**Background**

Survey offices and university labs map fields, quarries and coasts from the air. A multicopter covers too little ground, and an ordinary drone with wings needs a strip to land on. We want a catalogue product for them: an electric fixed-wing survey drone that takes off and lands vertically. We are a small plastics and light-metal shop and expect to sell 100 a year.

**Goals**

- Carry a mapping camera of up to 0.7 kg, looking straight down. Its flange has four screws on 56 x 109 mm. The body above is 72 x 100 x 43 mm, and the lens below is 60 mm across and 42 mm long. It needs 12 V.
- Map at 18 to 20 m/s for at least 25 minutes, besides one take-off and one landing of a minute each.
- Take-off mass 6.0 kg with the full payload; hover power 1,300 W from a 22.2 V supply.
- Thrust in balanced hover at least 1.3 times the weight.
- Survive a landing shock of twice the weight, shared by the feet.
- Someone beside the aircraft can make every rotor dead, whatever the autopilot does, without reaching through a rotor disc.

**Constraints**

- With rotors turning, at most 3.0 m wide and 1.5 m long.
- For transport, no piece longer than 1.4 m. One person rigs it with one hand tool.
- Dry weather only, 0 to 40 °C, with hours in full sun.
- Works cost at most €4,500 without the camera, and tooling at most €20,000 in all.
- We cannot laminate fibre, and two people do all the assembly.

The designer's answer:

**What hover and cruise ask for**

I start with mass, because everything hangs on it. The target is 6.0 kg, but plastic skins are heavy for their stiffness. Adding up the pieces, cables and full payload gives an estimated 7.55 kg, so I size loads for 74 N.

A survey aircraft hovers for two minutes and cruises for the rest, so the wing comes first. Mean chords of 243 mm on the fixed wing and about 204 mm at the tips, plus the strip across the hull, give 0.56 m². At 18 m/s that needs a lift coefficient of 74 / (198 x 0.56) = 0.67. A nearly symmetrical section this small reaches about 1.0, so the wing stalls near 14.7 m/s, 3.3 m/s below that.

**Four rotors, two of them with two jobs**

Four lift rotors on booms plus a pusher is the obvious layout. It needs five drives, and the booms drag all day. Two large rotors in tandem on the fuselage need no booms, but they cannot control roll. Small rotors at the wing tips can, from 1.2 m out, and if they tilt forward they also pull the aircraft in cruise. That makes four drives. Tilting the tips in opposite directions also gives yaw: 2 x 8 N x 1.2 m x sin 15° = 5 N m.

Should only the nacelle tilt? A fixed wing tip would then lie under about 30% of the 230 mm disc. So the outer panel and nacelle turn as one, and the panel stands edge-on to the wash.

The lift rotors are 400 mm across, at 325 mm ahead of the tilt axis and 380 mm behind it. With the centre of gravity 10 mm ahead of the axis, 48 N in front balances 48 x 315 / 390 = 39 N behind. With 12 N from each tip that makes about 110 N, or 1.5 times the weight. In steady hover the tips carry 8 N each and the front rotor 58 x 390 / 705 = 32 N. If 48 N takes the motor's peak of 1.0 N m, 32 N takes 0.67 N m, too near its rated 0.7 to rest on a guess: the stand must measure it, and a larger motor goes in if it is over.

On the decks alone the propellers would sit below the hull's back. Turned aluminium pedestals lift them clear. Each is a cup that also holds the drive's 60 A controller, cooled through slots in the belly.

**The tilt joint**

The thrust line crosses the tilt axis, so thrust adds no torque. What remains is the weight of motor and propeller, 0.116 kg x 9.81 x 0.13 m = 0.15 N m, and air on an upright panel and nacelle. At 18 m/s that is about 9.5 N x 0.045 m + 2.4 N x 0.064 m = 0.58 N m. The servo gives 0.9 N m rated and 2.5 N m stalled, and the difference accelerates the panel.

An outside pushrod would add drag and slack. I put a 15 mm servo in the wing, in line with the shaft. The tip drive's leads must then pass through the joint, so the shaft is a 10 x 7.8 mm tube of 7075 aluminium. The leads enter through an open yoke in the coupling and only twist. Their plugs part in the bay.

Two flanged 10 x 19 x 5 bearings stand 79 mm apart between centres. The rotor's 12 N acts 223.5 mm outside the outer one: 12 x 223.5 / 79 = 34 N on the inner bearing and 46 N on the outer, both small. One milled housing carries servo and bearings, because three separate mounts in plastic ribs would not stay in line. A 4 mm pin in an arc slot stops the panel between 2 and 3 degrees past each end of its range. At stall it takes 2.5 / 0.014 = 179 N.

**A wing that comes off and grows in the sun**

Bending peaks at the root gap, where the 20 x 18 mm carbon joiner is alone. At 3 g the wing outside it lifts about 100 N at 0.51 m, or 51 N m. Its section modulus is 270 mm³, so the stress is 190 MPa, against roughly 500 in compression for wrapped carbon tube. A 12 x 10 tube would see about 580 MPa. The spar around the joiner is 22 mm, about the most that clears the skins at the tilt joint.

Laminated skins would be lighter. We cannot make them, and buying ten moulded skins for each aircraft, with their moulds, is unlikely to fit the cost aim. Printing fails on length. So hull and wing skins are ASA sheet formed over plugs, with draft on the hull, and trimmed on a router. The wing skins are 0.5 mm at their thinnest, so ribs and rigid foam webs support them; a load test must show that they do not buckle. Over 30 °C an 875 mm ASA skin grows about 2.4 mm and carbon hardly at all. The ribs therefore slide on the spar, which is bonded only at the tilt housing. A warm skin draws it out along the joiner, and 2.5 mm of room at the root lets it come back in the cold.

A 6 mm pin, 100 mm behind the spar, stops each wing from turning, and one M3 screw locks it. The electrical socket floats in rubber, so the plug carries no flight load.

**Hull, battery and legs**

Two plywood longerons, 79 mm apart, carry trays, motor decks and bulkheads. They are laser-cut and tabbed together, so the frame locates itself without a jig. Hatches and their frames, fairings, tail and control surfaces are powder-printed PA12. At 100 a year, moulds for so many shapes would consume the tooling money.

The pack is 22.2 V x 14 Ah = 311 Wh and weighs 1.9 kg. It rides on a sled with four screw positions over 30 mm, which shift the balance by 1.9 x 30 / 7.55 = 7.5 mm. The power board feeds four fused controllers. The arming switch sits on the hull between the two lift discs and drives the board's motor switch. Off, or with its lead broken, all four controllers are dead.

The leg bow is one bent strip of 6061, 42 x 3.42 mm at the middle. In a 2 g landing each foot takes 74 N, 149 mm outside the leg block: 11 N m. Across the bolt holes that is 171 MPa, against a yield of about 275. If one foot takes it all, the strip reaches about 270 MPa at the block's edge. The bow may then bend, and four screws change it. The fin's nylon shoe is the third foot, and the aircraft stands about 5 degrees nose-up.

**Order of assembly**

The frame is tabbed together first, then the leg saddle with its nuts, the belly, the tail cone and the back. Board, autopilot and radio go in by the hatches and nose; pedestals go in from above. Each wing is threaded on its spar and closed over its harness. The finished panel then slides into its bearings and draws out again once its leads are unplugged and two coupling screws are undone. The pack goes in last, with the switch off.

**Check against the brief**

The remedy in the last trade-off below is a setting of the autopilot, which the model that follows cannot show, and it holds up the release; the mass waits for the buyer's answer.

- Camera, 0.7 kg: met for fit and supply; the tray has posts on 56 x 109 mm and the regulator gives 12 V. The belly's port is 74 mm across, because one no wider than the lens could cut the corners off the picture. A 35 mm lens on a full-frame sensor sees 32 degrees off its axis, and 11 mm below the lens that takes at most 60 + 2 x 11 x tan 32° = 73.7 mm. A wider lens is to be tested. Looking straight down: missed. Wing and camera are both parallel to the hull, and a lift coefficient of 0.67 takes about 7 degrees nose-up, so the camera looks that far forward. Its posts must tilt it back by the cruise angle, and the port must follow.
- Speed: to be tested; the estimated stall, 14.7 m/s, leaves room below 18.
- 25 minutes: to be tested. Even at 1,500 W, two minutes of hover take only 50 Wh. With 80% of the pack used and an estimated 340 W in cruise, about 35 minutes remain.
- Mass 6.0 kg: missed, at an estimated 7.55 kg. Formed skins are part of the price, but all ten weigh only about 1 kg, so lighter ones alone cannot save 1.55 kg. Does the buyer accept 7.55 kg?
- Hover at 1,300 W: to be tested. The ideal power is about 710 W, so the drives must reach 55% overall, which is tight; short of that, larger lift propellers or less mass are needed.
- Thrust 1.3 times the weight: to be tested on a stand; the estimate at the motors' peak is 1.5.
- Landing at twice the weight: to be tested. The leg bow holds with both its feet down, at 171 MPa, but the fin and its shoe have yet to be worked out, before release.
- Dead rotors: met for reach, with the switch about 145 mm from the nearer lift disc; the cut-off circuit is to be tested.
- Size: met, 2.63 m wide and 1.30 m long with discs, of 3.0 and 1.5 m allowed.
- Transport and rigging: met; the longest piece is the 1.21 m fuselage, under the 1.4 m limit, and one hex key locks both wings.
- Weather: hatches have no gaskets, which dry weather allows; heat to be tested.
- Works cost and tooling: not costed; the release needs both sums, against €4,500 and €20,000.
- Two people for all assembly: not shown; the hours per aircraft, at 100 a year, are to be added up.

Three trade-offs remain. The tail is small, so the estimated static margin is only 5 to 10% and the sled must be set for each payload; if flight tests show less, the tail must grow. The tilt has no brake, so the servo holds it all flight. If it fails, even in cruise, the panel can swing and the aircraft may be lost. That stays open: a lock for cruise is not in the model yet and must be designed. And no rotor, lift or tip, can be lost in hover or transition, or the aircraft falls. The autopilot must therefore hold every hover and transition inside a geofence over ground kept clear of people, with a radius still to be worked out from height, speed and wind.

design.py (build123d, millimetres) builds the pieces and their assembly, and ends with product, the parts list, where each made piece names the folder of its shop programs. Its other words: bodies: what moves as one, the first standing still; joins: how the copies of a body hold; joints: a tree, each at 0 in the pose drawn; loops: pins that close a linkage; cables: drawn only; order: each copy with the way it comes from, and how far; show: about six seconds of the product at work; yearly: how many are made in a year; spec: the ratings, loads, sizes and flows of such a product; drives: what moves each axis; tools: tool points with their payload; balances: it walks, flies, swims or balances. Part 1 of 4:

FILE: design.py
import math
from bisect import bisect
from functools import cache

from build123d import *


# x runs along the span, y aft from the tilt axis, z up from the datum: the plane in which hull and wing skins part.
# Left and right are a pilot's: left is +x.
DATUM = 294  # above the feet
AXIS_Z = 3  # tilt axis and spar
GLUE, SEAM, SHEET_PLAY = 0.1, 0.08, 0.25  # bond line, half a seam between skins, room on a formed sheet's free side
PLY, SLOT_PLAY, PRINT_PLAY = 3, 0.3, 0.3  # plywood, room in its slots, room in printed fits
SIDES, BASE = (1, -1), (Align.CENTER, Align.CENTER, Align.MIN)
M25_CLEAR, M3_CLEAR, M3_CORE, M4_CLEAR, M4_NUT, INSERT_D, M4_INSERT_D, CLINCH_D = 2.8, 3.4, 2.5, 4.5, 7.2, 4, 5, 4.2
ST22_CLEAR, ST22_CORE, ST29_CLEAR, ST29_CORE = 2.5, 1.8, 3.2, 2.3  # tapping screws 2.2 and 2.9 in nylon
POWDER_D, LEAD_HOLE = 4, 9  # outlets of printed hollows; holes that a servo's plug, 8.3 across its corners, draws through

# Hull: y, half width, belly, back, widest line
HULL = [(-372, 63, -68, 62, 0), (-320, 66, -71, 65, 0), (-200, 69, -76, 69, 0), (0, 70, -81, 74, 0), (200, 69, -80, 74, 0),
        (375, 62, -70, 70, 0), (480, 52, -54, 64, 0), (570, 41, -36, 54, 0), (660, 27, -16, 38, 6), (770, 10, 0, 19, 10)]
HULL_FULL, HULL_DRAFT, HULL_WALL = 2.2, 1.5, 0.9  # formed skins are drawn at their least wall
NOSE_Y, NOSE_L, TAIL_Y, END_Y = HULL[0][0], 68, 570, HULL[-1][0]
SPIGOT, NOSE_SCREW_Y, NOSE_SCREWS = 12, NOSE_Y - 6, (45, 135, 225, 315)
HATCHES = {"battery": (-270, -37, 88), "avionics": (45, 262, 88), "receiver": (482, 550, 52)}  # front edge, rear edge and width
HATCH_R, HATCH_GAP, HATCH_LAP, HATCH_SIDE, HATCH_END = 14, 0.4, 6, 5, 13
HATCH_SCREWS, HATCH_BOSS, HATCH_LEDGE, COAMING = (71, 109), 9, 1.5, (1.6, 8)
TONGUE_LEDGE, TONGUE_W, TONGUE_L, TONGUE_T, NAIL = 8, 20, 4, 1.5, (14, 6, 2.9)  # the battery hatch hooks under its front ledge, the others have a nail notch
FRAME_SCREW_YS, FRAME_SCREW_ANGLE = {"battery": (-133, -64), "avionics": (80,), "receiver": ()}, 47  # through the shell into the hatch frames
STATIC_Y, STATIC_ANGLE, STATIC_D = -61, 22, 3  # vents for the barometer
STRIP_T, STRIP_LAP = 0.5, 8  # a bonded strip lies behind each seam of hull, wing and panel, and laps each skin by so much
SWITCH_Y, SWITCH_ANGLE, SWITCH_D, SWITCH_HOLE = 20, 118, 12, 12.2  # between the lift rotors' discs
VENT_L, VENT_W, VENT_PITCH = 52, 8, 21  # slots in the belly: they cool and drain the lift drives
ANTENNA_Y, ANTENNA_L, ANTENNA_SWEEP, ANTENNA_HOLE = -58, 135, 52, 6.5

# Frame
BULKHEADS = {"front": -280, "plug": -25, "rear": 269, "motor": 417}
BAY_W, FLOOR_Z, FRAME_TOP, FRAME_STEP = 79, -51, 38, 2  # the longerons' top rises by a step towards the middle at each bulkhead, which slides up to it
FRAME_FRONT, FRAME_REAR, FRAME_RISE = NOSE_Y + 10, BULKHEADS["motor"] + PLY, 26
STRIP_SPANS = {"front": (FRAME_FRONT + GLUE, 14), "rear": (73, TAIL_Y - SPIGOT - GLUE)}  # between them the root fairing bridges the seam
TRUSS, TRUSS_RIM = [(-268, -186), (-178, -98), (-90, -4), (46, 110), (118, 184), (192, 262)], 9  # windows of the longerons
WINDOW_R, END_WINDOWS = 14, ((-318, -1, 56, 44), (305, -3, 54, 58), (372, 2, 64, 38))
TAB_L, TRAY_TABS, DECK_TABS = 12, {"battery": (-182, -94), "equipment": (20, 188)}, (-22, 22)  # tabs that enter the longerons
DECK_Z, DECK_T, DECK_L, DECK_PILOT = 35, 2.28, 60, 5.9  # the heads of the controller's screws enter the pilot holes
DECK_WINDOW_X, DECK_WINDOW = 8, (40, 27, 5)  # for the lift controller's leads and air
UPPER_SLOT, LOWER_SLOT, TRAY_SLOT_Y, TRAY_SLOT, NUT_WAY = (36, 12), (34, 12), -160, (90, 48), 26  # lightening holes, and the way to the antenna's nut
# The pack rides on a sled, which is screwed down at one of four places to set the balance: the foremost with the full payload
PACK_L, PACK_W, PACK_H, PACK_PLAY, PACK_YS, PACK_IN_Y = 190, 74, 62, 1.5, (-205, -195, -185, -175), -161
PACK_Y, STRAP_W, STRAP_T, STRAP_YS, HANDLE_W, HANDLE_H = PACK_YS[1], 20, 1, (-45, 45), 15, 20
SLED_T, SLED_LIP, SLED_RIM, SLED_WINDOWS = 3, (50, 2.5, 10), 14, ((-90, -72), (-32, 32), (58, 90))
FOOT_Y, FOOT_L, FOOT_STEM, FOOT_W, FOOT_T = -64, 10, 8, 16, 2.5  # the sled's T-foot runs in a keyhole slot of the tray
SLED_POST_X, SLED_POST_Y, SLED_POST_D, SLED_SCREW_L, SLED_THREAD, RAIL = 22, 102, 8.5, 90, 6, (10, 42, 7.5)
PLUG_L, PLUG_W, PLUG_H, PLUG_Z, PLUG_PITCH, PLUG_SCREW_X, PLUG_PROUD, PLUG_FLANGE = 22, 27, 13, 52, 14, 18.5, 2, 3
DUCT_X, DUCT_Z, DUCT = 52, -6, (52, 11)  # cable way outside each longeron
TRAY_FRONT, TRAY_REAR, TRAY_T, POST_D, PACK_HOLE, HOOK_T, HOOK_LIP = -48, 250, 2, 7, 4.4, 3.5, 2
BOARD_W, BOARD_L, BOARD_T, BOARD_R, BOARD_Y, BOARD_Z, BOARD_HOLES, BOARD_HOLE_D = 76, 114, 2, 3, 13, -43, (67, 105), 3.2
TERMINALS = {"battery": (-5, -51.5, 14, 0), "front lift": (16, -13, 7.2, 0), "rear lift": (-16, -13, 7.2, 180), "left wing": (31, -13, 5, 0), "right wing": (-31, -13, 5, 180),
             "arming": (-7, -24, 2.5, 0), "avionics": (-3.7, 52, 6, 0), "camera": (5.7, 52, 2, 0),
             "left servos": (19, 52, 12.5, 0), "right servos": (-19, 52, 12.5, 0)}  # on the board: middle, pitch of the outer poles, turn
CAMERA_Y, CAMERA_Z, CAMERA, CAMERA_HOLES, LENS_D, LENS_L, PORT_D = 132, -28, (72, 100, 43), (56, 109), 60, 42, 74
PILOT_Y, PILOT_Z, PILOT, PILOT_HOLES = 231, -30, (44, 64, 14), (53, 24)
TRAY_WINDOWS = {BOARD_Y: (56, 102, 10), CAMERA_Y: (LENS_D + 4, 90, 16), PILOT_Y - 3: (38, 28, 10)}
ESC, ESC_HOLES, ESC_THREAD = (30, 48, 12), ((0, -19), (0, 19)), 6  # inside each pedestal
RADIO, RADIO_Y, RADIO_BAR = (56, 12, 30), NOSE_Y + 2, (2, 16)  # on a bar across the nose frame
GPS, GPS_Y, GPS_Z, SHELF_T, SHELF_ARM = (38, 38, 13), 516, 12, 2, (10, 3.5)

# Lift drives
LIFT_YS, LIFT_D, LIFT_H, LIFT_PROP, LIFT_HUB = (-325, 380), 68, 27, 400, 7
LIFT_BOLTS = [(12.5, 0), (0, 12.5), (-12.5, 0), (0, -12.5)]  # four M3 on a 25 circle
PROP_BOLTS, PROP_PLATE = [(-6, 0), (6, 0)], 1.9  # two M3, 12 apart
PEDESTAL_H, PEDESTAL_WALL, PEDESTAL_FLOOR, PEDESTAL_BOLT_R, PEDESTAL_LEAD = 37, 1.2, 1.5, 29.5, 0.4  # with the motor plate
PEDESTAL_VENT_R, PEDESTAL_VENT_D, SHAFT_END_D = 22, 12, 12
PEDESTAL_GAP = 0.8  # filled with a bead of silicone
PLATE_T, PLATE_RIM, PLATE_H, PLATE_BORE, PLATE_PLAY, PLATE_SCREW_Z, PLATE_SCREWS = 3, 1, 7, 58, 0.1, -4.3, (25, 155, 205, 335)

# Legs
LEG_Y, LEG_T, LEG_R, LEG_ANGLE, LEG_TOP, LEG_KNEE, TRACK = -205, 3.42, 13, 62, 211, 60, 400
LEG_ROOT_W, LEG_FOOT_W, TOE_R = 42, 20, 6
LEG_BOLTS, LEG_HOLE = (60, 30), 5  # four M4 on 60 x 30
BLOCK_W, BLOCK_L, BLOCK_H, NUT_Z, NUT_H = 102, 44, 15, -63, 5
BLOCK_POCKET, BLOCK_SIDE, SADDLE_SIDE = 44, (42, 13), (33, 14, 17)  # pockets: the middle one's width, the outer ones' x and size

# Wing and panel: x, leading edge, chord, height above and depth below the datum
ROOT_X, TIP_X, LEAD_Y = 105, 980, -57
RIB_T, PANEL_ROOT_T, FLANGE_T, WASHER_T, END_PLAY = 2, 1.9, 1, 2, 0.1
PANEL_X, SKIN_END, SKIN_GAP, TONGUE_IN, TONGUE_END, ROTOR_X = TIP_X - RIB_T + FLANGE_T + WASHER_T, 1179, 0.6, 6, 1190, 1200
WING = ((ROOT_X, LEAD_Y, 270, 18, 15), (TIP_X, LEAD_Y, 215, 16, 10))
PANEL = ((TIP_X, LEAD_Y, 215, 16, 10), (SKIN_END, LEAD_Y, 192, 15, 9))
SKIN_SHEET, SKIN = 0.7, 0.5  # the sheet thins to about 0.65 on the plug; the skins are drawn at their least wall
EDGE = 0.45  # half the trailing edge; a wedge of glue, 6 wide, closes it from inside
# Skins, ribs and strips are all of ASA, and the spar slides in the ribs: in the sun the skins grow freely, and draw the spar out along the joiner
# The root ribs, and the panels' tip ribs, are bonded to the skins with elastic glue
FLARE, FLARE_X, ROOT_GAP, ROOT_SEAT = 18, 58, 0.3, (-23, 47)
SPAR_Y, SPAR_D, JOINER_D, JOINER_BORE, JOINER_IN, JOINER_PAD, SPAR_NOTCH, SPAR_FLOAT = 27, 22, 20, 18, 250, 6, 22.5, 2.5
PIN_Y, PIN_D, PIN_IN, PIN_LEAD, PIN_HEAD, LOCK_X, LOCK_Z, ROOT_RIB_T = SPAR_Y + 100, 6, 19, 0.8, (9, 1.5), 93, -8.5, 6
PIN_FLAT, PIN_FLOAT = 0.6, 1  # a flat clocks the pin in its rib; its holes in the fairing are slotted along the chord
SOCKET_Y, SOCKET, SOCKET_MOUNT, HARNESS_D, HARNESS_Z = 64, (14, 24, 9), (3, 2), 14, -9  # the socket floats in a rubber frame of this width and thickness
AILERON_X0, AILERON_X1 = 612, 910  # as long as the powder printer's room
HINGE_Y, HINGE_Z, HORN_X, COVE_Y, REAR_SPAR_Y, FLAP_GAP = 120, 1.2, 757, 116, 106, 1
WEB_T, WEB_LAP, WEB_RIM, WEB_POST = 3, 1.5, 4.5, 8  # ribs and webs are slotted into each other at z = WEB_LAP
RIB_XS = (230, 355, 480, AILERON_X0 - FLAP_GAP - RIB_T, 700, 782, AILERON_X1 + FLAP_GAP)
WEBS, WEB_NOTCH = ((10, 5), (46, 5), (88, 5), (133, 4)), (128, 180, 0)  # front face and number of ribs crossed; the leads' way under the spar
RIB_WINDOWS, ROOT_WINDOWS, RIB_RIM = ((-45, 4), (55, 82), (97, 127)), ((-40, -18), (95, 118), (142, 168)), 3.2
WING_STRIP, PANEL_STRIP, STRIP_SHARE = (ROOT_X + ROOT_RIB_T + GLUE, TIP_X - RIB_T - GLUE), (PANEL_X + PANEL_ROOT_T + GLUE, SKIN_END - TONGUE_IN - GLUE), 0.8
PANEL_WINDOWS, PANEL_RIB_X = ((-42, -10), (10, 55), (62, 100)), 1075
PITOT_X, PITOT_Z, PITOT_D, PITOT_HOLE, PITOT_OUT = -718, -4, 4, 4.5, 60
PITOT_Y, PITOT_SOCKET, HOLDER_Y, HOLDER = -16, (6, 20, 14), -30, (20, 9, 4)  # the tube's socket (rear end; diameter, length, depth) and its holder on rib E
SENSOR, SENSOR_Y, SENSOR_Z = (16, 20, 11), -2, 1  # airspeed sensor in the root rib

# Tilt joint
TILT_RANGE, STOP_OVER, STOP_R, STOP_ANGLE, STOP_D, STOP_L = (-15, 100), 2, 14, 210, 4, 10
BEARING_D, BEARING_W, FLANGE_D, INNER_RING_D, BEARING_PITCH = 19, 5, 21, 12.5, 77  # flanged F6800
SEAT_D = BEARING_D - 0.01  # K7: a light press fit, from which a puller draws the bearing
SHAFT_D, SHAFT_BORE, SHAFT_LEAD, SHAFT_PLAY, SEAT_T, SEAT_LEAD = 10, 7.8, 0.3, 0.02, 5, 0.3
SEAT_XS = (TIP_X - RIB_T - SEAT_T - BEARING_PITCH, TIP_X - RIB_T - SEAT_T)
HOUSING_H, HOUSING_YS, HOUSING_R, HOUSING_CHAMFER, SPAR_HOLE = 23.7, (-16, 39), 2.9, 6, 22.225  # its two bearing plates
SPINE_YS, SPINE_ZS, BAR_W, BAR_Y = (13, 19.5), (-4, 8.5), 6.4, -26  # its spine along the spar, and its bar for the servo; z from the axis
SPLINE_D, SPLINE_TEETH, SPLINE_L, SPLINE_GRIP, SPLINE_THREAD = 5.9, 25, 5, 0.01, 7  # 25T servo spline with an M3 thread
COUPLING_D, COUPLING_HUB, COUPLING_YOKE, COUPLING_RING, COUPLING_NOSE, BRIDGE = 20, 6, 18, 9, 1, 5.5  # the yoke is open but for a bridge, so far from the axis
COUPLING_L = COUPLING_HUB + COUPLING_YOKE + COUPLING_RING + COUPLING_NOSE
COUPLING_X = SEAT_XS[0] - FLANGE_T - END_PLAY - COUPLING_L
TILT_SERVO_X, SHAFT_X = COUPLING_X - 1, COUPLING_X + COUPLING_HUB + COUPLING_YOKE
SLIT, CLAMP_R, CLAMP_SEAT, CLAMP_BORE = 1.6, 7.3, 3, 5.8  # an M3 screw draws the ring onto the shaft
SET_SCREW_X, SET_SCREW_L, DOG, DOG_HOLE = SHAFT_X + COUPLING_RING / 2, 5, (2, 1), 2.05  # ISO 4028 M3 x 5: it clocks the shaft, and backs up the clamp
BULLET_Y, BULLET_L, BULLET_PIN, BULLET_SOCKET_L, BULLET_WALL = -23, 9, 4, 12, 6  # the tip drive's plugs part at this y, ahead of the yoke
BULLETS = {"minus": (SHAFT_X - 14.7, AXIS_Z, 5), "plus": (SHAFT_X - 8.2, AXIS_Z, 5), "signal": (SHAFT_X - 2.5, AXIS_Z + 2.3, 3.5)}  # x, z, diameter

# Servos: height along the output, length, thickness, y of the case's middle, lug holes
TILT_SERVO = (32.5, 35.5, 15, -10, ((-36, -22), (-36, 2)))
FLAP_SERVO = (30, 30, 10, 8, ((-15, -10.5), (-15, 26.5)))
LUG_T, ARM_X, ARM_T, ARM_L, FLAP_END, FLAP_RANGE = 2, 4, 2, 16, 3, (-20, 20)
WIRE_D, WIRE_HOLE, WIRE_PAST, ROD_L, ROD_OUT, ROD_HOOK, ROD_R = 2, 2.05, 12, 54, 3, 8, 2.5  # hinge and horn holes are drilled
COLLAR_D, COLLAR_L, COLLAR_SCREW = 6, 4, (2, 3)
COLLAR_NOTCH = COLLAR_L + END_PLAY + PRINT_PLAY - FLAP_GAP
BAYS = {"tilt": (856, -10.5, 78, 45), "aileron": (741, 74, 52, 45)}  # middle and clear size
COVER_SCREWS = {"tilt": (50, 48), "aileron": (55, 48)}
BAY_LEDGE, BAY_WALL, COVER_T, PRINT_WALL = 5, 1.2, 0.9, 0.9

# Nacelle: y, half width
NACELLE = [(-98, 19.5), (-60, 22), (0, 23.5), (100, 23.5), (163, 23.5), (195, 19), (226, 10)]
NACELLE_FULL, NACELLE_WALL, CONE_Y, NACELLE_SCREW_X, NACELLE_SCREW_YS, NACELLE_SEAT = 3, 1, 163, 1183, (17, 57), -18
SOCKET_PLAY = 0.2  # all round the panel's tongue and the motor mount's spigot
TIP_D, TIP_H, TIP_COLLAR, TIP_HUB, TIP_PROP = 35, 32, 9.5, 9, 230
TIP_BOLTS = [(12.5, 0), (0, 9.5), (-12.5, 0), (0, -9.5)]  # four M3 in a 19 x 25 cross
MOUNT_D, MOUNT_H = 36, 8
MOUNT_SPIGOT_D, MOUNT_SPIGOT_L, MOUNT_BORE, MOUNT_FLATS, MOUNT_R, MOUNT_T, MOUNT_SEAT = 34, 9, 31, 26.4, 5, 3, 19.3
MOUNT_SCREW_Y = NACELLE[0][0] + MOUNT_SPIGOT_L / 2
TIP_ESC, TIP_ESC_X, TIP_ESC_Y, TIP_LEAD_Y = (7, 66, 26), 23.7, 4, 53
PHASE_SLOT_Y, PHASE_SLOT = -82, (11, 13)  # where the motor's leads enter the nacelle
CUFF = ((1173, 1), (1176, 1.8), (1179, 4.5))  # blend from panel to nacelle: x, and how far it stands off the panel

# Tail: rows as for the wing, along each surface
TAILPLANE, TAIL_Z, ANHEDRAL = ((0, 618, 137, 8.2, 8.2), (144, 670, 85, 5, 5)), 16, 12
ELEVATOR_X0, ELEVATOR_X1, ELEVATOR_Y, ELEVATOR_HORN_X, TAIL_SERVO_DROP = 26, 134, 720, 68, 2
TENON_X, TENON_Y, TENON, TAIL_LEAD_Y, TIP_OUTLET_Y = 4, 642, (30, 16, 5), 672, 698
FIN, SHOE_H, FIN_SPAR_Y, FIN_SPAR_D, FIN_SPAR_TOP = ((0, 592, 120, 6.5, 6.5), (217, 631, 92, 5, 5)), 8, 660, 6, 10
FIN_RIBS = ((36, 39), (120, 122))
SHOE_PLUG, SHOE_SEAT = 6, 3  # the spar ends, and the shoe's screw bears, so far from the joint
TAIL, DOWN = Pos(0, 0, TAIL_Z) * Rot(0, ANHEDRAL, 0), Rot(0, 90, 0)  # from the left tailplane and from the fin to the hull


# ---- Outer forms

def blend(rows, u):
    """The row at u, on a smooth curve through the rows that never overshoots them."""
    rates = [[(q - p) / (b[0] - a[0]) for p, q in zip(a, b)] for a, b in zip(rows, rows[1:])]
    slopes = [rates[0], *([2 * p * q / (p + q) if p * q > 0 else 0 for p, q in zip(a, b)] for a, b in zip(rates, rates[1:])), rates[-1]]
    k = min(max(bisect([r[0] for r in rows], u) - 1, 0), len(rows) - 2)
    h = rows[k + 1][0] - rows[k][0]
    t = (u - rows[k][0]) / h
    return [(1 + 2 * t) * (1 - t) ** 2 * a + t * (1 - t) ** 2 * h * p + t * t * (3 - 2 * t) * b + t * t * (t - 1) * h * q
            for a, b, p, q in zip(rows[k], rows[k + 1], slopes[k], slopes[k + 1])][1:]


def steps(a, b, count):
    return [a + (b - a) * k / count for k in range(count + 1)]


def arch_point(y, half, mid, high, full, draft, angle):
    c, s = math.cos(angle), abs(math.sin(angle))
    r = (abs(c) ** full + s ** full) ** (-1 / full)
    return Vector((half - math.tan(math.radians(draft)) * abs(high) * r * s) * r * c, y, mid + high * r * s)


def arch(y, half, mid, high, full, draft=0):
    """The upper or lower half of a rounded section across y; full = 2 is an ellipse."""
    lean = math.tan(math.radians(draft)) * abs(high)
    points = [arch_point(y, half, mid, high, full, draft, a) for a in steps(0, math.pi, 12)]
    return Edge.make_spline(points, [Vector(-lean, 0, way * high) * (math.pi / 12) for way in (1, -1)], parameters=list(range(13)), scale=False)


def closed(curve, *corners):
    points = [curve @ 1, *map(Vector, corners), curve @ 0]
    return Wire([curve, *(Edge.make_line(p, q) for p, q in zip(points, points[1:]))])


def hull_row(y, side, wall=0, dome=False):
    half, belly, back, mid = blend(HULL, NOSE_Y if dome else y)
    size = math.sqrt(1 - ((NOSE_Y - y) / (NOSE_L - wall)) ** 2) if dome else 1
    return y, (half - wall) * size, mid, ((back if side > 0 else belly) - mid - side * wall) * size, HULL_FULL, HULL_DRAFT * size ** 8


def hull_section(y, wall=0, dome=False):
    return Wire([arch(*hull_row(y, side, wall, dome)) for side in SIDES])


def hull_stations():
    return [NOSE_Y - 20, *steps(NOSE_Y, TAIL_Y, 24), TAIL_Y + 20]


@cache
def hull(wall=0, *span):
    return Solid.make_loft([hull_section(y, wall) for y in (steps(*span, 8) if span else hull_stations())])


@cache
def hull_half(side, wall=0, skirt=0):
    """The hull above or below the datum; a skirt carries it on past the datum, with draft."""
    curves = [arch(y, half, 0, mid + high, *form) for y, half, mid, high, *form in (hull_row(at, side, wall) for at in hull_stations())]
    return Solid.make_loft([closed(c, *([c @ 1 + (-skirt / 10, 0, -side * skirt), c @ 0 + (skirt / 10, 0, -side * skirt)] if skirt else [])) for c in curves])


def dome(wall=0, past=0):
    ys = [NOSE_Y - (NOSE_L - wall) * math.sin(math.radians(a)) for a in steps(-past, 87, 14)]
    return Solid.make_loft([hull_section(y, wall, True) for y in ys])


def on_hull(y, degrees):
    """A place on the hull, with z pointing out; the angle runs from +x over the back."""
    def point(at, angle):
        return arch_point(*hull_row(at, 1 if degrees < 180 else -1, 0, y < NOSE_Y), math.radians(angle))
    here = point(y, degrees)
    return Plane(here, z_dir=(point(y + 0.01, degrees) - here).cross(point(y, degrees + 0.01) - here).normalized()).location


def hull_z(x, y, side, wall=0):
    """Height of the back or the belly at x, y."""
    points = [arch_point(*hull_row(y, side, wall), math.radians(a / 10)) for a in range(901)]
    return min(points, key=lambda p: abs(p.X - abs(x))).Z


def foil_row(rows, x):
    a, b = rows
    return [p + (q - p) * (x - a[0]) / (b[0] - a[0]) for p, q in zip(a[1:], b[1:])]


def foil_height(s, height):
    """NACA four-digit thickness at the share s of the chord."""
    return height * 10 * (0.2969 * math.sqrt(s) - 0.126 * s - 0.3516 * s ** 2 + 0.2843 * s ** 3 - 0.1036 * s ** 4) + EDGE * s


def foil_z(rows, x, y, side):
    lead, chord, up, down = foil_row(rows, x)
    return side * foil_height((y - lead) / chord, up if side > 0 else down)


def flank(x, row, side, wall=0, last=1):
    """The upper or lower side of an aerofoil, set in by wall, from the nose to the share last of the chord."""
    lead, chord, height = row[0], row[1], row[2 if side > 0 else 3]
    points = [Vector(x, lead + wall, 0)]
    for u in steps(0, 1, 14)[1:]:
        s = (last - wall / chord) * u * u
        way = Vector(0, chord * 1e-5, foil_height(s + 1e-5, height) - foil_height(s, height)).normalized()
        points.append(Vector(x, lead + chord * s + wall * way.Z, side * (foil_height(s, height) - wall * way.Y)))
    ways = [Vector(0, 0, points[1].Z), points[-1] * 1.5 - points[-2] * 2 + points[-3] * 0.5]
    return Edge.make_spline(points, ways, parameters=list(range(15)), scale=False)


def foil_section(x, row, wall=0, last=1):
    upper, lower = (flank(x, row, side, wall, last) for side in SIDES)
    return Wire([upper, Edge.make_line(upper @ 1, lower @ 1), lower])


def foil_body(rows, x0, x1, wall=0, last=1):
    return Solid.make_loft([foil_section(x, foil_row(rows, x), wall, last) for x in (x0, x1)], ruled=True)


def foil_half(rows, x0, x1, side, wall=0, skirt=0):
    curves = [flank(x, foil_row(rows, x), side, wall) for x in (x0, x1)]
    return Solid.make_loft([closed(c, (x, (c @ 1).Y, -side * skirt), *([(x, (c @ 0).Y, -side * skirt)] if skirt else [])) for x, c in zip((x0, x1), curves)], ruled=True)


def under_wing(x, y):
    """A place on the wing's underside, with z pointing out."""
    z = foil_z(WING, x, y, -1)
    return Plane((x, y, z), z_dir=(foil_z(WING, x + 1, y, -1) - z, (foil_z(WING, x, y + 0.1, -1) - z) * 10, -1)).location


def nacelle_section(y, wall=0, at=None):
    half = blend(NACELLE, y if at is None else at)[0] - wall
    return Wire([arch(y, half, 0, side * half, NACELLE_FULL) for side in SIDES])


def nacelle_body(y0, y1, wall=0):
    return Solid.make_loft([nacelle_section(y, wall) for y in steps(y0, y1, 10)])


def slab(x0, x1, y0, y1, z0, z1):
    return Solid.make_box(abs(x1 - x0), abs(y1 - y0), abs(z1 - z0), Plane((min(x0, x1), min(y0, y1), min(z0, z1))))


def rod(d, start, way, length):
    return Solid.make_cylinder(d / 2, length, Plane(start, z_dir=way))


def bore(place, d, z0, z1):
    return place * rod(d, (0, 0, z0), (0, 0, 1), z1 - z0)


def prism(x, y, w, length, r, z0, z1):
    with BuildSketch() as outline:
        with Locations((x, y)):
            RectangleRounded(w, length, r)
    return Solid.extrude(outline.face().moved(Pos(0, 0, z0)), (0, 0, z1 - z0))


def grid(pitch, x=0, y=0):
    return [(x + i * pitch[0] / 2, y + j * pitch[1] / 2) for j in (-1, 1) for i in (-1, 1)]


def polar(r, degrees):
    return r * math.cos(math.radians(degrees)), r * math.sin(math.radians(degrees))


def handed(part, side):
    with BuildPart() as piece:
        add(part if side > 0 else part.mirror(Plane.YZ))
    return piece.part


# ---- Fuselage

def hatch_prism(name, inset=0, end=None):
    """A hatch seen from above, set in at its sides; with an inset of its own at the ends, it is the frame's opening."""
    y0, y1, width = HATCHES[name]
    if end and name == "battery":
        y0 -= HATCH_END - TONGUE_LEDGE
    length = y1 - y0 - 2 * (end or inset)
    return prism(0, (y0 + y1) / 2, width - 2 * inset, length, 4 if end else HATCH_R - inset, FRAME_TOP - 8, 100)


def hatch_screws(name):
    y0, y1, _ = HATCHES[name]
    if name == "battery":  # one knob, clear of both lift rotors
        return [on_hull(y1 - HATCH_END / 2, 90)]
    return [on_hull(y, a) for y in (y0 + HATCH_END / 2, y1 - HATCH_END / 2) for a in HATCH_SCREWS]


def frame_screws(*names):
    return [on_hull(y, a) for name in names for y in FRAME_SCREW_YS[name] for a in (FRAME_SCREW_ANGLE, 180 - FRAME_SCREW_ANGLE)]


def shell_holes():
    """Places and diameters of the holes that are drilled square to the back."""
    return [(on_hull(SWITCH_Y, SWITCH_ANGLE), SWITCH_HOLE), *[(place, ST22_CLEAR) for place in frame_screws(*HATCHES)],
            *[(on_hull(STATIC_Y, a), STATIC_D) for a in (STATIC_ANGLE, 180 - STATIC_ANGLE)]]


@cache
def shell_blank(side):
    with BuildPart() as shell:
        add(hull_half(side))
        add(hull_half(side, HULL_WALL, 2), mode=Mode.SUBTRACT)
        add(slab(-100, 100, NOSE_Y + GLUE, TAIL_Y - GLUE, side * SEAM, side * 100), mode=Mode.INTERSECT)
        add(rod(SPAR_NOTCH, (-100, SPAR_Y, AXIS_Z), (1, 0, 0), 200), mode=Mode.SUBTRACT)
    return shell.part


def make_upper_shell():
    with BuildPart() as shell:
        add(shell_blank(1))
        add([hatch_prism(name) for name in HATCHES], mode=Mode.SUBTRACT)
        with BuildSketch(Plane.XY.offset(FRAME_TOP)):
            with Locations(*[(0, y) for y in LIFT_YS]):
                Circle(LIFT_D / 2 + PEDESTAL_GAP)
        extrude(amount=60, mode=Mode.SUBTRACT)
        add([bore(place, d, -5, 5) for place, d in shell_holes()], mode=Mode.SUBTRACT)
    return shell.part


def belly_vents():
    with BuildSketch() as vents:
        with Locations(*[(k * VENT_PITCH, y) for y in LIFT_YS for k in (-1, 0, 1)]):
            SlotOverall(VENT_L, VENT_W, rotation=90)
    return vents.sketch


def make_lower_shell():
    with BuildPart() as shell:
        add(shell_blank(-1))
        with BuildSketch(Plane.XY.offset(-30)):
            with Locations((0, CAMERA_Y)):
                Circle(PORT_D / 2)
            with Locations(*grid(LEG_BOLTS, 0, LEG_Y)):
                Circle(LEG_HOLE / 2)
            with Locations((0, ANTENNA_Y)):
                Circle(ANTENNA_HOLE / 2)
            add(belly_vents())
        extrude(amount=-60, mode=Mode.SUBTRACT)
        add(rod(HARNESS_D, (-100, SOCKET_Y, HARNESS_Z), (1, 0, 0), 200), mode=Mode.SUBTRACT)
    return shell.part


def flank_x(y, z):
    """How far from the middle a seam strip can lie, z above and below the datum."""
    rows = [hull_row(y, side, HULL_WALL + GLUE) for side in SIDES]
    return min((half - math.tan(math.radians(draft)) * z) * (1 - (z / abs(high)) ** full) ** (1 / full) for _, half, _, high, full, draft in rows)


def seam_arc(y, wall=0, lap=STRIP_LAP):
    return Edge.make_three_point_arc(*[(flank_x(y, abs(z)) - wall, y, z) for z in (-lap, 0, lap)])


def make_seam_strip(name):
    """Alike above and below the datum, so that it serves both sides."""
    with BuildPart() as strip:
        arcs = [(seam_arc(y), seam_arc(y, STRIP_T)) for y in steps(*STRIP_SPANS[name], 12)]
        add(Solid.make_loft([Wire([outer, Edge.make_line(outer @ 1, inner @ 1), inner, Edge.make_line(inner @ 0, outer @ 0)]) for outer, inner in arcs]))
    return strip.part


def make_hatch(name):
    y0, y1, _ = HATCHES[name]
    with BuildPart() as hatch:
        add(hull_half(1) & hatch_prism(name, HATCH_GAP))
        add(hull_half(1, HULL_WALL), mode=Mode.SUBTRACT)
        add([bore(place, M3_CLEAR, -4, 2) for place in hatch_screws(name)], mode=Mode.SUBTRACT)
        if name == "battery":
            edge, under = y0 + TONGUE_LEDGE, HULL_WALL + HATCH_LEDGE + PRINT_PLAY
            riser = hull_half(1, HULL_WALL / 2) & slab(-TONGUE_W / 2, TONGUE_W / 2, edge + 1, edge + 4, FRAME_TOP, 100)
            tongue = hull_half(1, under) & slab(-TONGUE_W / 2, TONGUE_W / 2, edge - TONGUE_L, edge + 1, FRAME_TOP, 100)
            add([shape - hull_half(1, under + TONGUE_T) for shape in (riser, tongue)])
        else:
            add(prism(0, y1, *NAIL, FRAME_TOP, 100), mode=Mode.SUBTRACT)
    return hatch.part


def make_hatch_frame(name):
    y0, y1, _ = HATCHES[name]
    with BuildPart() as frame:
        add(hull_half(1, HULL_WALL + GLUE / 2) & hatch_prism(name, -HATCH_LAP))
        add(hull_half(1, HULL_WALL + HATCH_LEDGE), mode=Mode.SUBTRACT)
        coaming = hull_half(1, HULL_WALL + 1) & hatch_prism(name, HATCH_SIDE - COAMING[0], HATCH_END - 1)
        add(coaming - hull_half(1, HULL_WALL + COAMING[1]))
        add([bore(place, HATCH_BOSS, -7, -HULL_WALL - 0.7) for place in hatch_screws(name)])
        add(hatch_prism(name, HATCH_SIDE, HATCH_END), mode=Mode.SUBTRACT)
        add([bore(place, INSERT_D, -8, 2) for place in hatch_screws(name)], mode=Mode.SUBTRACT)
        for place in frame_screws(name):
            add(bore(place, 5.6, -7, -HULL_WALL - 0.2))
            add(bore(place, ST22_CORE, -8, 2), mode=Mode.SUBTRACT)
        if name == "battery":  # the tongue's way through the coaming
            add(hull_half(1, HULL_WALL + HATCH_LEDGE + GLUE) & slab(-TONGUE_W / 2 - 1, TONGUE_W / 2 + 1, y0, y0 + HATCH_END, FRAME_TOP, 100), mode=Mode.SUBTRACT)
        else:  # room for the nail under the hatch
            add(prism(0, y1 - NAIL[1] / 2, NAIL[0], NAIL[1] + 2, NAIL[2], FRAME_TOP, 100) - hull_half(1, HULL_WALL + 0.7), mode=Mode.SUBTRACT)
    return frame.part


def nose_screws():
    return [on_hull(NOSE_SCREW_Y, a) for a in NOSE_SCREWS]


def make_nose_cover():
    with BuildPart() as nose:
        add(dome())
        add(dome(HULL_WALL + 0.2, 2), mode=Mode.SUBTRACT)
        add([bore(place, ST22_CLEAR, -4, 2) for place in nose_screws()], mode=Mode.SUBTRACT)
    return nose.part


def make_nose_frame():
    with BuildPart() as frame:
        add(hull(HULL_WALL + GLUE, NOSE_Y, FRAME_FRONT))
        add(dome(HULL_WALL + 0.2 + PRINT_PLAY) & slab(-80, 80, NOSE_Y - SPIGOT, NOSE_Y, -80, 80))
        extrude(Face(hull_section(NOSE_Y - 2, 4, True)), SPIGOT, dir=(0, -1, 0), mode=Mode.SUBTRACT)
        extrude(Face(hull_section(NOSE_Y + 2, 2.6)), SPIGOT, dir=(0, 1, 0), mode=Mode.SUBTRACT)
        extrude(Face(hull_section(NOSE_Y - 4, 8)), 8, dir=(0, 1, 0), mode=Mode.SUBTRACT)
        for side in SIDES:  # posts for the ends of the longerons
            add(slab(side * (BAY_W / 2 - 2), side * (BAY_W / 2 + PLY), FRAME_FRONT - 3, FRAME_FRONT, -70, 70) & hull(HULL_WALL + 1, NOSE_Y, FRAME_FRONT + 1))
        seat = RADIO_Y + RADIO[1] / 2
        add(slab(-BAY_W / 2, BAY_W / 2, seat, seat + RADIO_BAR[0], -RADIO_BAR[1] / 2, RADIO_BAR[1] / 2))
        add([bore(place, 7, -8, -2.4) for place in nose_screws()])
        add([bore(place, ST22_CORE, -9, 2) for place in nose_screws()], mode=Mode.SUBTRACT)
    return frame.part


def frame_top(name):
    """Height of the longerons where a bulkhead stands."""
    return FRAME_TOP + FRAME_STEP * (name in ("plug", "rear"))


def make_bulkhead(name):
    y = min(BULKHEADS[name], BULKHEADS[name] + PLY, key=lambda at: blend(HULL, at)[0])
    sill, top = FLOOR_Z + FRAME_RISE * (name == "motor"), frame_top(name)
    with BuildPart() as bulkhead:
        with BuildSketch():
            add(Face(Plane.XZ.offset(-y).to_local_coords(hull_section(y, HULL_WALL + GLUE))))
            with Locations((0, (sill + top) / 2)):
                Rectangle(BAY_W + 2 * PLY + SLOT_PLAY, top - sill + SLOT_PLAY, mode=Mode.SUBTRACT)
            with Locations((0, PLUG_Z)):
                if name == "plug":
                    Rectangle(PLUG_W + SLOT_PLAY, PLUG_H + SLOT_PLAY, mode=Mode.SUBTRACT)
                    with GridLocations(2 * PLUG_SCREW_X, 0, 2, 1):
                        Circle(M3_CLEAR / 2, mode=Mode.SUBTRACT)
                else:
                    SlotOverall(*UPPER_SLOT, mode=Mode.SUBTRACT)
            with Locations((0, sill - LOWER_SLOT[1])):
                SlotOverall(*LOWER_SLOT, mode=Mode.SUBTRACT)
            if name != "motor":
                with Locations(*[(side * DUCT_X, DUCT_Z) for side in SIDES]):
                    SlotOverall(*DUCT, rotation=90, mode=Mode.SUBTRACT)
            with GridLocations(2 * (flank_x(y, STRIP_LAP) - STRIP_T - GLUE / 2) + PLY, 0, 2, 1):  # seats of the seam strips
                Rectangle(PLY, 2 * STRIP_LAP + SLOT_PLAY, mode=Mode.SUBTRACT)
        extrude(amount=PLY)
    return bulkhead.part


def make_longeron():
    front, plug, rear, motor = BULKHEADS.values()
    low, middle, high = (FRAME_TOP + k * FRAME_STEP for k in range(3))
    with BuildPart() as longeron:
        with BuildSketch():
            Polygon((FRAME_FRONT, FLOOR_Z + FRAME_RISE), (front - 10, FLOOR_Z), (rear + PLY + 10, FLOOR_Z), (FRAME_REAR - 20, FLOOR_Z + FRAME_RISE), (FRAME_REAR, FLOOR_Z + FRAME_RISE),
                    (FRAME_REAR, low), (motor, low), (motor, middle), (rear, middle), (rear, high), (plug + PLY, high), (plug + PLY, middle),
                    (front + PLY, middle), (front + PLY, low), (FRAME_FRONT, low), align=None)
            for y0, y1 in TRUSS:
                with Locations(((y0 + y1) / 2, (FLOOR_Z + middle) / 2)):
                    RectangleRounded(y1 - y0, middle - FLOOR_Z - 2 * TRUSS_RIM, WINDOW_R, mode=Mode.SUBTRACT)
            for y, z, length, tall in END_WINDOWS:
                with Locations((y, z)):
                    RectangleRounded(length, tall, WINDOW_R, mode=Mode.SUBTRACT)
            with Locations((SPAR_Y, AXIS_Z)):
                Circle(SPAR_D / 2 + GLUE, mode=Mode.SUBTRACT)
            with Locations(*[(mid + y, DECK_Z - DECK_T / 2) for mid in LIFT_YS for y in DECK_TABS]):
                Rectangle(TAB_L + SLOT_PLAY, DECK_T + 2 * GLUE, mode=Mode.SUBTRACT)
            for name, thick in (("battery", PLY), ("equipment", TRAY_T)):
                with Locations(*[(y, FLOOR_Z) for y in TRAY_TABS[name]]):
                    Rectangle(TAB_L + SLOT_PLAY, 2 * (thick + GLUE), mode=Mode.SUBTRACT)
        extrude(amount=PLY)
    return longeron.part


def tabbed(y0, y1, tab_ys):
    """A plate between the longerons, with tabs through them."""
    with BuildSketch() as plate:
        with Locations((0, (y0 + y1) / 2)):
            Rectangle(BAY_W - GLUE, y1 - y0)
        with Locations(*[(0, y) for y in tab_ys]):
            Rectangle(BAY_W + 2 * PLY, TAB_L)
    return plate.sketch


def pedestal_bolts():
    return [polar(PEDESTAL_BOLT_R, a) for a in (45, 135, 225, 315)]


def deck_window():
    with BuildSketch() as window:
        with Locations((DECK_WINDOW_X, 0)):
            RectangleRounded(*DECK_WINDOW)
    return window.sketch


def make_motor_deck():
    with BuildPart() as deck:
        with BuildSketch():
            add(tabbed(-DECK_L / 2, DECK_L / 2, DECK_TABS))
            add(deck_window(), mode=Mode.SUBTRACT)
            with Locations(*pedestal_bolts()):
                Circle(CLINCH_D / 2, mode=Mode.SUBTRACT)
            with Locations(*ESC_HOLES):
                Circle(DECK_PILOT / 2, mode=Mode.SUBTRACT)
        extrude(amount=DECK_T)
    return deck.part


def pedestal_vents():
    return [polar(PEDESTAL_VENT_R, a) for a in range(0, 360, 45)]


def plate_screws():
    """Places on the pedestal's wall, from the motor's seat, with z pointing out."""
    return [Plane((*polar(LIFT_D / 2, a), PLATE_SCREW_Z), z_dir=(*polar(1, a), 0)).location for a in PLATE_SCREWS]


def make_pedestal():
    """A cup that holds the controller; it is screwed down from above, and the motor plate closes it."""
    r, inside, top = LIFT_D / 2, LIFT_D / 2 - PEDESTAL_WALL, PEDESTAL_H - PLATE_RIM
    with BuildPart() as pedestal:
        with BuildSketch(Plane.XZ):
            Polygon((0, 0), (r, 0), (r, top), (inside + PEDESTAL_LEAD, top), (inside, top - PEDESTAL_LEAD), (inside, PEDESTAL_FLOOR), (0, PEDESTAL_FLOOR), align=None)
        revolve(axis=Axis.Z)
        with BuildSketch():
            add(deck_window())
            with Locations(*pedestal_bolts(), *ESC_HOLES):
                Circle(M3_CLEAR / 2)
        extrude(amount=PEDESTAL_FLOOR, mode=Mode.SUBTRACT)
        add([bore(Pos(0, 0, PEDESTAL_H) * place, M25_CLEAR, -3, 1) for place in plate_screws()], mode=Mode.SUBTRACT)
    return pedestal.part


def make_motor_plate():
    r, spigot = LIFT_D / 2, LIFT_D / 2 - PEDESTAL_WALL - PLATE_PLAY / 2
    with BuildPart() as plate:
        with BuildSketch(Plane.XZ):
            Polygon((SHAFT_END_D / 2, 0), (SHAFT_END_D / 2, -PLATE_T), (PLATE_BORE / 2, -PLATE_T), (PLATE_BORE / 2, -PLATE_H), (spigot - PEDESTAL_LEAD, -PLATE_H),
                    (spigot, PEDESTAL_LEAD - PLATE_H), (spigot, -PLATE_RIM), (r, -PLATE_RIM), (r, 0), align=None)
        revolve(axis=Axis.Z)
        with BuildSketch():
            with Locations(*LIFT_BOLTS):
                Circle(M3_CLEAR / 2)
            with Locations(*pedestal_vents()):
                Circle(PEDESTAL_VENT_D / 2)
        extrude(amount=-PLATE_T, mode=Mode.SUBTRACT)
        add([bore(place, 2.5, -7, 0) for place in plate_screws()], mode=Mode.SUBTRACT)  # four M2.5
    return plate.part


def sled_seats():
    return [(SLED_POST_X, y + SLED_POST_Y) for y in PACK_YS]


def make_battery_tray():
    foremost, entry = PACK_YS[0] + FOOT_Y, PACK_IN_Y + FOOT_Y
    with BuildPart() as tray:
        with BuildSketch():
            add(tabbed(BULKHEADS["front"], TRAY_FRONT - GLUE, TRAY_TABS["battery"]))
            with Locations((0, (foremost + entry) / 2)):
                Rectangle(FOOT_STEM + 2 * PRINT_PLAY, entry - foremost + FOOT_L + 2 * PRINT_PLAY, mode=Mode.SUBTRACT)
            with Locations((0, entry)):
                RectangleRounded(FOOT_W + 2, FOOT_L + 2, 1, mode=Mode.SUBTRACT)
            with Locations((0, TRAY_SLOT_Y)):
                SlotOverall(*TRAY_SLOT, rotation=90, mode=Mode.SUBTRACT)
            with Locations((0, ANTENNA_Y + NUT_WAY / 2)):
                SlotCenterToCenter(NUT_WAY, NUT_WAY, rotation=90, mode=Mode.SUBTRACT)
            with Locations(*sled_seats()):
                Circle(M4_CLEAR / 2, mode=Mode.SUBTRACT)
        extrude(amount=PLY)
    return tray.part


def make_sled_rail():
    """Lies under the battery tray, with an insert at each of the sled's places."""
    with BuildPart() as rail:
        with BuildSketch():
            with Locations((SLED_POST_X, sum(PACK_YS) / len(PACK_YS) + SLED_POST_Y)):
                RectangleRounded(*RAIL[:2], 3)
            with Locations(*sled_seats()):
                Circle(M4_INSERT_D / 2, mode=Mode.SUBTRACT)
        extrude(amount=-RAIL[2])
    return rail.part


def make_battery_sled():
    end, (lip_w, lip_t, lip_h) = PACK_L / 2 + PACK_PLAY, SLED_LIP
    post = SLED_SCREW_L - SLED_THREAD - PLY
    with BuildPart() as sled:
        with BuildSketch():
            RectangleRounded(PACK_W, 2 * (end + lip_t), 3)
            for y0, y1 in SLED_WINDOWS:
                with Locations((0, (y0 + y1) / 2)):
                    RectangleRounded(PACK_W - 2 * SLED_RIM, y1 - y0, 6, mode=Mode.SUBTRACT)
        extrude(amount=SLED_T)
        add([slab(-lip_w / 2, lip_w / 2, way * end, way * (end + lip_t), SLED_T, SLED_T + lip_h) for way in SIDES])
        with Locations(*[(0, y) for y in STRAP_YS]):  # grooves for the straps
            Box(PACK_W, STRAP_W + 1, 2 * (STRAP_T + PRINT_PLAY), mode=Mode.SUBTRACT)
        with Locations((SLED_POST_X, SLED_POST_Y)):
            Cylinder(SLED_POST_D / 2, post, align=BASE)
            Cylinder(M4_CLEAR / 2, post, align=BASE, mode=Mode.SUBTRACT)
        under = -PLY - PRINT_PLAY
        add([slab(-w / 2, w / 2, FOOT_Y - FOOT_L / 2, FOOT_Y + FOOT_L / 2, z0, z1) for w, z0, z1 in ((FOOT_STEM, under, 0), (FOOT_W, under - FOOT_T, under))])
    return sled.part


def equipment_posts():
    """Posts that take a screw: the board's rear two, four of the camera and four of the autopilot."""
    seats = ((grid(BOARD_HOLES, 0, BOARD_Y)[2:], BOARD_Z), (grid(CAMERA_HOLES, 0, CAMERA_Y), CAMERA_Z), (grid(PILOT_HOLES, 0, PILOT_Y), PILOT_Z))
    return [(x, y, z) for spots, z in seats for x, y in spots]


def make_equipment_tray():
    with BuildPart() as tray:
        with BuildSketch(Plane.XY.offset(FLOOR_Z)):
            add(tabbed(TRAY_FRONT, TRAY_REAR, TRAY_TABS["equipment"]))
            for y, window in TRAY_WINDOWS.items():
                with Locations((0, y)):
                    RectangleRounded(*window, mode=Mode.SUBTRACT)
        extrude(amount=TRAY_T)
        for side in SIDES:  # bonding flanges
            add(slab(side * (BAY_W - GLUE) / 2, side * (BAY_W / 2 - 1.2), TRAY_FRONT, TRAY_REAR, FLOOR_Z, BOARD_Z - 1))
        for x, y, z in equipment_posts():
            add(rod(POST_D, (x, y, FLOOR_Z), (0, 0, 1), z - FLOOR_Z))
            add(rod(ST29_CORE, (x, y, z), (0, 0, -1), 9), mode=Mode.SUBTRACT)
        edge, top = BOARD_Y - BOARD_L / 2 - PRINT_PLAY, BOARD_Z + BOARD_T + PRINT_PLAY
        for x, y in grid(BOARD_HOLES, 0, BOARD_Y)[:2]:  # the board's front edge slides under two hooks
            with BuildSketch(Plane.YZ.offset(x)):
                Polygon((edge - HOOK_T, FLOOR_Z), (y, FLOOR_Z), (y, BOARD_Z), (edge, BOARD_Z), (edge, top), (edge + HOOK_LIP, top), (edge + HOOK_LIP + 0.6, top + 0.6),
                        (edge + HOOK_LIP + 0.6, top + HOOK_LIP), (edge - HOOK_T, top + HOOK_LIP), align=None)
            extrude(amount=POST_D / 2, both=True)
    return tray.part


def poles(name):
    """The outer two pads of a terminal on the power board."""
    x, y, pitch, turn = TERMINALS[name]
    dx, dy = polar(pitch / 2, turn)
    return (x - dx, y - dy), (x + dx, y + dy)


def make_power_board():
    with BuildPart() as board:
        with BuildSketch():
            RectangleRounded(BOARD_W, BOARD_L, BOARD_R)
            with Locations(*grid(BOARD_HOLES)[2:]):
                Circle(BOARD_HOLE_D / 2, mode=Mode.SUBTRACT)
            with Locations(*poles("battery")):
                Circle(PACK_HOLE / 2, mode=Mode.SUBTRACT)
        extrude(amount=BOARD_T)
    return board.part


@cache
def root_fairing():
    def form(wall, x0, x1, last):
        lead, chord, up, down = WING[0][1:]
        swell = [(x, FLARE * max((ROOT_X - x) / (ROOT_X - FLARE_X), 0) ** 3) for x in steps(x0, x1, 6)]
        return Solid.make_loft([foil_section(x, (lead - g, chord + 2.5 * g, up + 0.7 * g, down + 0.7 * g), wall, last) for x, g in swell])
    face = ROOT_X - ROOT_GAP
    with BuildPart() as fairing:
        add(form(0, FLARE_X, face, 1))
        room = form(1, FLARE_X - 1, face - 2, 0.93).cut(rod(SPAR_D + 3, (0, SPAR_Y, AXIS_Z), (1, 0, 0), ROOT_X), slab(ROOT_X - PIN_IN - 3, ROOT_X, PIN_Y - 6, PIN_Y + 6, -30, 30))
        add(room, mode=Mode.SUBTRACT)
        add(hull(-SHEET_PLAY - 2 * GLUE), mode=Mode.SUBTRACT)
        seat = blend(HULL, SPAR_Y)[0] + 1.5 * GLUE
        add(slab(seat, seat + 1.5, *ROOT_SEAT, -6, 6))  # bonding seat on the hull's widest line
        add(slab(seat + 1, face - 1, *ROOT_SEAT, -0.6, 0.6))
        add(rod(SPAR_D + 2 * GLUE, (0, SPAR_Y, AXIS_Z), (1, 0, 0), ROOT_X), mode=Mode.SUBTRACT)
        with BuildSketch(Plane.YZ.offset(ROOT_X)):  # the lock screw draws the pin onto this slot's floor
            with Locations((PIN_Y, (PRINT_PLAY - GLUE) / 2)):
                SlotCenterToCenter(PIN_FLOAT, PIN_D + PRINT_PLAY)
        extrude(amount=-PIN_IN - 5, mode=Mode.SUBTRACT)
        for d, top in ((M3_CLEAR, 5), (6.5, LOCK_Z)):
            with BuildSketch(Plane.XY.offset(top)):
                with Locations((LOCK_X, PIN_Y)):
                    SlotCenterToCenter(PIN_FLOAT, d, rotation=90)
            extrude(amount=-30, mode=Mode.SUBTRACT)
        with Locations((face, SOCKET_Y, 0)):
            Box(10, *[size + 2 * (SOCKET_MOUNT[0] + GLUE) for size in SOCKET[1:]], mode=Mode.SUBTRACT)
    return fairing.part


def make_root_fairing(side):
    return handed(root_fairing(), side)


def make_socket_mount():
    with BuildPart() as mount:
        with BuildSketch():
            Rectangle(*[size + 2 * SOCKET_MOUNT[0] for size in SOCKET[1:]])
            Rectangle(*SOCKET[1:], mode=Mode.SUBTRACT)
        extrude(amount=SOCKET_MOUNT[1])
    return mount.part


# ---- Legs

def leg_path():
    """Corners of the bow's upper face on one side: knee, ankle, toe."""
    return (LEG_KNEE, LEG_TOP), (LEG_KNEE + (LEG_TOP - LEG_T) / math.tan(math.radians(LEG_ANGLE)), LEG_T), (TRACK / 2, LEG_T)

def make_leg_bow():
    knee, ankle, toe = leg_path()
    back = LEG_T * math.tan(math.radians(LEG_ANGLE / 2))
    with BuildPart() as bow:
        with BuildSketch(Plane.XZ) as profile:
            Polygon((0, LEG_TOP), (0, LEG_TOP - LEG_T), (knee[0] - back, LEG_TOP - LEG_T), (ankle[0] - back, 0), (toe[0], 0), toe, ankle, knee, align=None)
            for corner, r in ((knee, LEG_R + LEG_T), ((knee[0] - back, LEG_TOP - LEG_T), LEG_R), (ankle, LEG_R), ((ankle[0] - back, 0), LEG_R + LEG_T)):
                fillet(profile.vertices().sort_by_distance((*corner, 0))[0], r)
        extrude(amount=LEG_ROOT_W / 2, both=True)
        slope = Plane(Pos(knee[0], 0, knee[1]) * Rot(0, LEG_ANGLE, 0))
        start, end = leg_taper()
        for way in SIDES:
            with BuildSketch(slope):
                Polygon((start, way * LEG_ROOT_W / 2), (end, way * LEG_FOOT_W / 2), (end + 80, way * LEG_FOOT_W / 2), (end + 80, way * LEG_ROOT_W), (start, way * LEG_ROOT_W), align=None)
            extrude(amount=40, both=True, mode=Mode.SUBTRACT)
        fillet(bow.edges().filter_by(Axis.Z).group_by(Axis.X)[-1], TOE_R)
        mirror(about=Plane.YZ)
        with Locations(*[(x, y, LEG_TOP) for x, y in grid(LEG_BOLTS)]):
            Hole(M4_CLEAR / 2, 2 * LEG_T)
    return bow.part


def leg_taper():
    """Where the leg begins and ends to narrow, measured from the knee."""
    return 12, math.dist(*leg_path()[:2]) - 14


def make_leg_block():
    low = LEG_TOP - DATUM
    with BuildPart() as block:
        add(prism(0, LEG_Y, BLOCK_W, BLOCK_L, 5, low, low + BLOCK_H))
        add(hull_half(-1, -SHEET_PLAY), mode=Mode.SUBTRACT)
        add(prism(0, LEG_Y, BLOCK_POCKET, BLOCK_L - 8, 4, low, low + BLOCK_H), mode=Mode.SUBTRACT)
        add([prism(side * BLOCK_SIDE[0], LEG_Y, BLOCK_SIDE[1], BLOCK_L - 6, 3, low, low + BLOCK_H - 2) for side in SIDES], mode=Mode.SUBTRACT)
        add([rod(M4_CLEAR, (x, y, low), (0, 0, 1), 30) for x, y in grid(LEG_BOLTS, 0, LEG_Y)], mode=Mode.SUBTRACT)
    return block.part


def make_leg_saddle():
    with BuildPart() as saddle:
        add(prism(0, LEG_Y, BAY_W + 2 * PLY, BLOCK_L, 3, -90, FLOOR_Z - GLUE) & hull_half(-1, HULL_WALL + GLUE / 2))
        add(prism(0, LEG_Y, BLOCK_POCKET + 2, BLOCK_L - 5, 3, -90, 0), mode=Mode.SUBTRACT)
        add([prism(side * SADDLE_SIDE[0], LEG_Y, *SADDLE_SIDE[1:], 3, -90, 0) for side in SIDES], mode=Mode.SUBTRACT)
        add([rod(M4_CLEAR, (x, y, -90), (0, 0, 1), 50) for x, y in grid(LEG_BOLTS, 0, LEG_Y)], mode=Mode.SUBTRACT)
        with BuildSketch(Plane.XY.offset(NUT_Z)):  # the nuts slide in from the middle pocket, under a roof
            with Locations(*grid(LEG_BOLTS, 0, LEG_Y)):
                RegularPolygon(M4_NUT / 2, 6, major_radius=False)
            with Locations(*grid((0, LEG_BOLTS[1]), 0, LEG_Y)[::2]):
                Rectangle(LEG_BOLTS[0], M4_NUT)
        extrude(amount=NUT_H + PRINT_PLAY, mode=Mode.SUBTRACT)
        with Locations((0, LEG_Y - BLOCK_L / 2, FLOOR_Z)):  # for the sled's foot
            Box(FOOT_W + 3, 8, 2 * (FOOT_T + 1), mode=Mode.SUBTRACT)
    return saddle.part


# ---- Wing

def bay_prism(name, grow, z0=-30, z1=30):
    x, y, w, length = BAYS[name]
    return prism(x, y, w + 2 * grow, length + 2 * grow, max(grow + 1, 1), z0, z1)


def bay_screws(name):
    return grid(COVER_SCREWS[name], *BAYS[name][:2])


def aileron_cutout():
    return prism((AILERON_X0 + AILERON_X1) / 2, COVE_Y + 60, AILERON_X1 - AILERON_X0 + 2 * FLAP_GAP, 120, 2, -30, 30)


def skin_blank(rows, x0, x1, face):
    with BuildPart() as skin:
        add(foil_half(rows, x0, x1, face))
        add(foil_half(rows, x0 - 1, x1 + 1, face, SKIN, 1), mode=Mode.SUBTRACT)
        split(bisect_by=Plane((0, 0, face * SEAM), z_dir=(0, 0, face)))
    return skin.part


def make_wing_skin(side, face):
    with BuildPart() as skin:
        add(skin_blank(WING, ROOT_X, TIP_X, face))
        add(aileron_cutout(), mode=Mode.SUBTRACT)
        if face < 0:
            add([bay_prism(name, BAY_LEDGE) for name in BAYS], mode=Mode.SUBTRACT)
        if face < 0 and side < 0:
            add(pitot_hole(), mode=Mode.SUBTRACT)
    return handed(skin.part, side)


def pitot_hole():
    return rod(PITOT_HOLE, (-PITOT_X, LEAD_Y - 5, PITOT_Z), (0, 1, 0), 30)


def nose_strip(rows, x0, x1):
    with BuildPart() as strip:
        add(foil_body(rows, x0, x1, SKIN + GLUE / 2, STRIP_SHARE))
        add(foil_body(rows, x0 - 1, x1 + 1, SKIN + GLUE / 2 + STRIP_T, STRIP_SHARE), mode=Mode.SUBTRACT)
        split(bisect_by=Plane.XZ.offset(-LEAD_Y - STRIP_LAP))
    return strip.part


def make_wing_strip(side):
    with BuildPart() as strip:
        add(nose_strip(WING, *WING_STRIP))
        if side < 0:
            add(pitot_hole(), mode=Mode.SUBTRACT)
    return handed(strip.part, side)


def rib_outline(rows, x, end=None, wall=SKIN + GLUE / 2):
    """A rib's face inside the skins, drawn flat; end cuts it off at that y."""
    row = foil_row(rows, x)
    last = 0.96 if end is None else (end - row[0] + SKIN) / row[1]
    return Face(Plane.YZ.offset(x).to_local_coords(foil_section(x, row, wall, last)))


def nose_notch(rows, x):
    """Room for the nose strip."""
    with BuildSketch() as notch:
        with Locations((LEAD_Y, 0)):
            Rectangle(2 * (STRIP_LAP + GLUE), 40)
        add(rib_outline(rows, x, REAR_SPAR_Y, SKIN + STRIP_T + GLUE), mode=Mode.SUBTRACT)
    return notch.sketch


def rib_window(rows, x, y0, y1):
    with BuildSketch() as window:
        Polygon(*[(y, foil_z(rows, x, y, face) - face * (RIB_RIM + SKIN)) for y, face in ((y0, -1), (y1, -1), (y1, 1), (y0, 1))], align=None)
        fillet(window.vertices(), 2)
    return window.sketch


def make_wing_rib(number):
    x = RIB_XS[number - 1] + RIB_T
    short, last = AILERON_X0 < x < AILERON_X1, number == len(RIB_XS)
    windows = list(RIB_WINDOWS[last:3 if x < AILERON_X0 - 50 else 2])
    if abs(x + PITOT_X) < 30:  # keeps a web for the pitot tube's holder
        windows[:1] = [(windows[0][0], HOLDER_Y - 2), (HOLDER_Y + HOLDER[2] + 2, windows[0][1])]
    with BuildPart() as rib:
        with BuildSketch():
            add(rib_outline(WING, x, REAR_SPAR_Y if short else None))
            add(nose_notch(WING, x), mode=Mode.SUBTRACT)
            for y0, y1 in windows:
                add(rib_window(WING, x, y0, y1), mode=Mode.SUBTRACT)
            with Locations((SPAR_Y, AXIS_Z)):
                Circle(SPAR_D / 2 + GLUE, mode=Mode.SUBTRACT)
            for y in [y for y, crossed in WEBS if number <= crossed]:
                with Locations((y + WEB_T / 2, WEB_LAP)):
                    Rectangle(WEB_T + GLUE, 20, align=(Align.CENTER, Align.MIN), mode=Mode.SUBTRACT)
            if number in (4, 7):
                with Locations((HINGE_Y, HINGE_Z)):
                    Circle(WIRE_HOLE / 2, mode=Mode.SUBTRACT)
            if last:  # it ends on the spar, behind the tilt housing
                split(bisect_by=Plane.YZ.offset(SPAR_Y + 4))
        extrude(amount=RIB_T)
    return rib.part
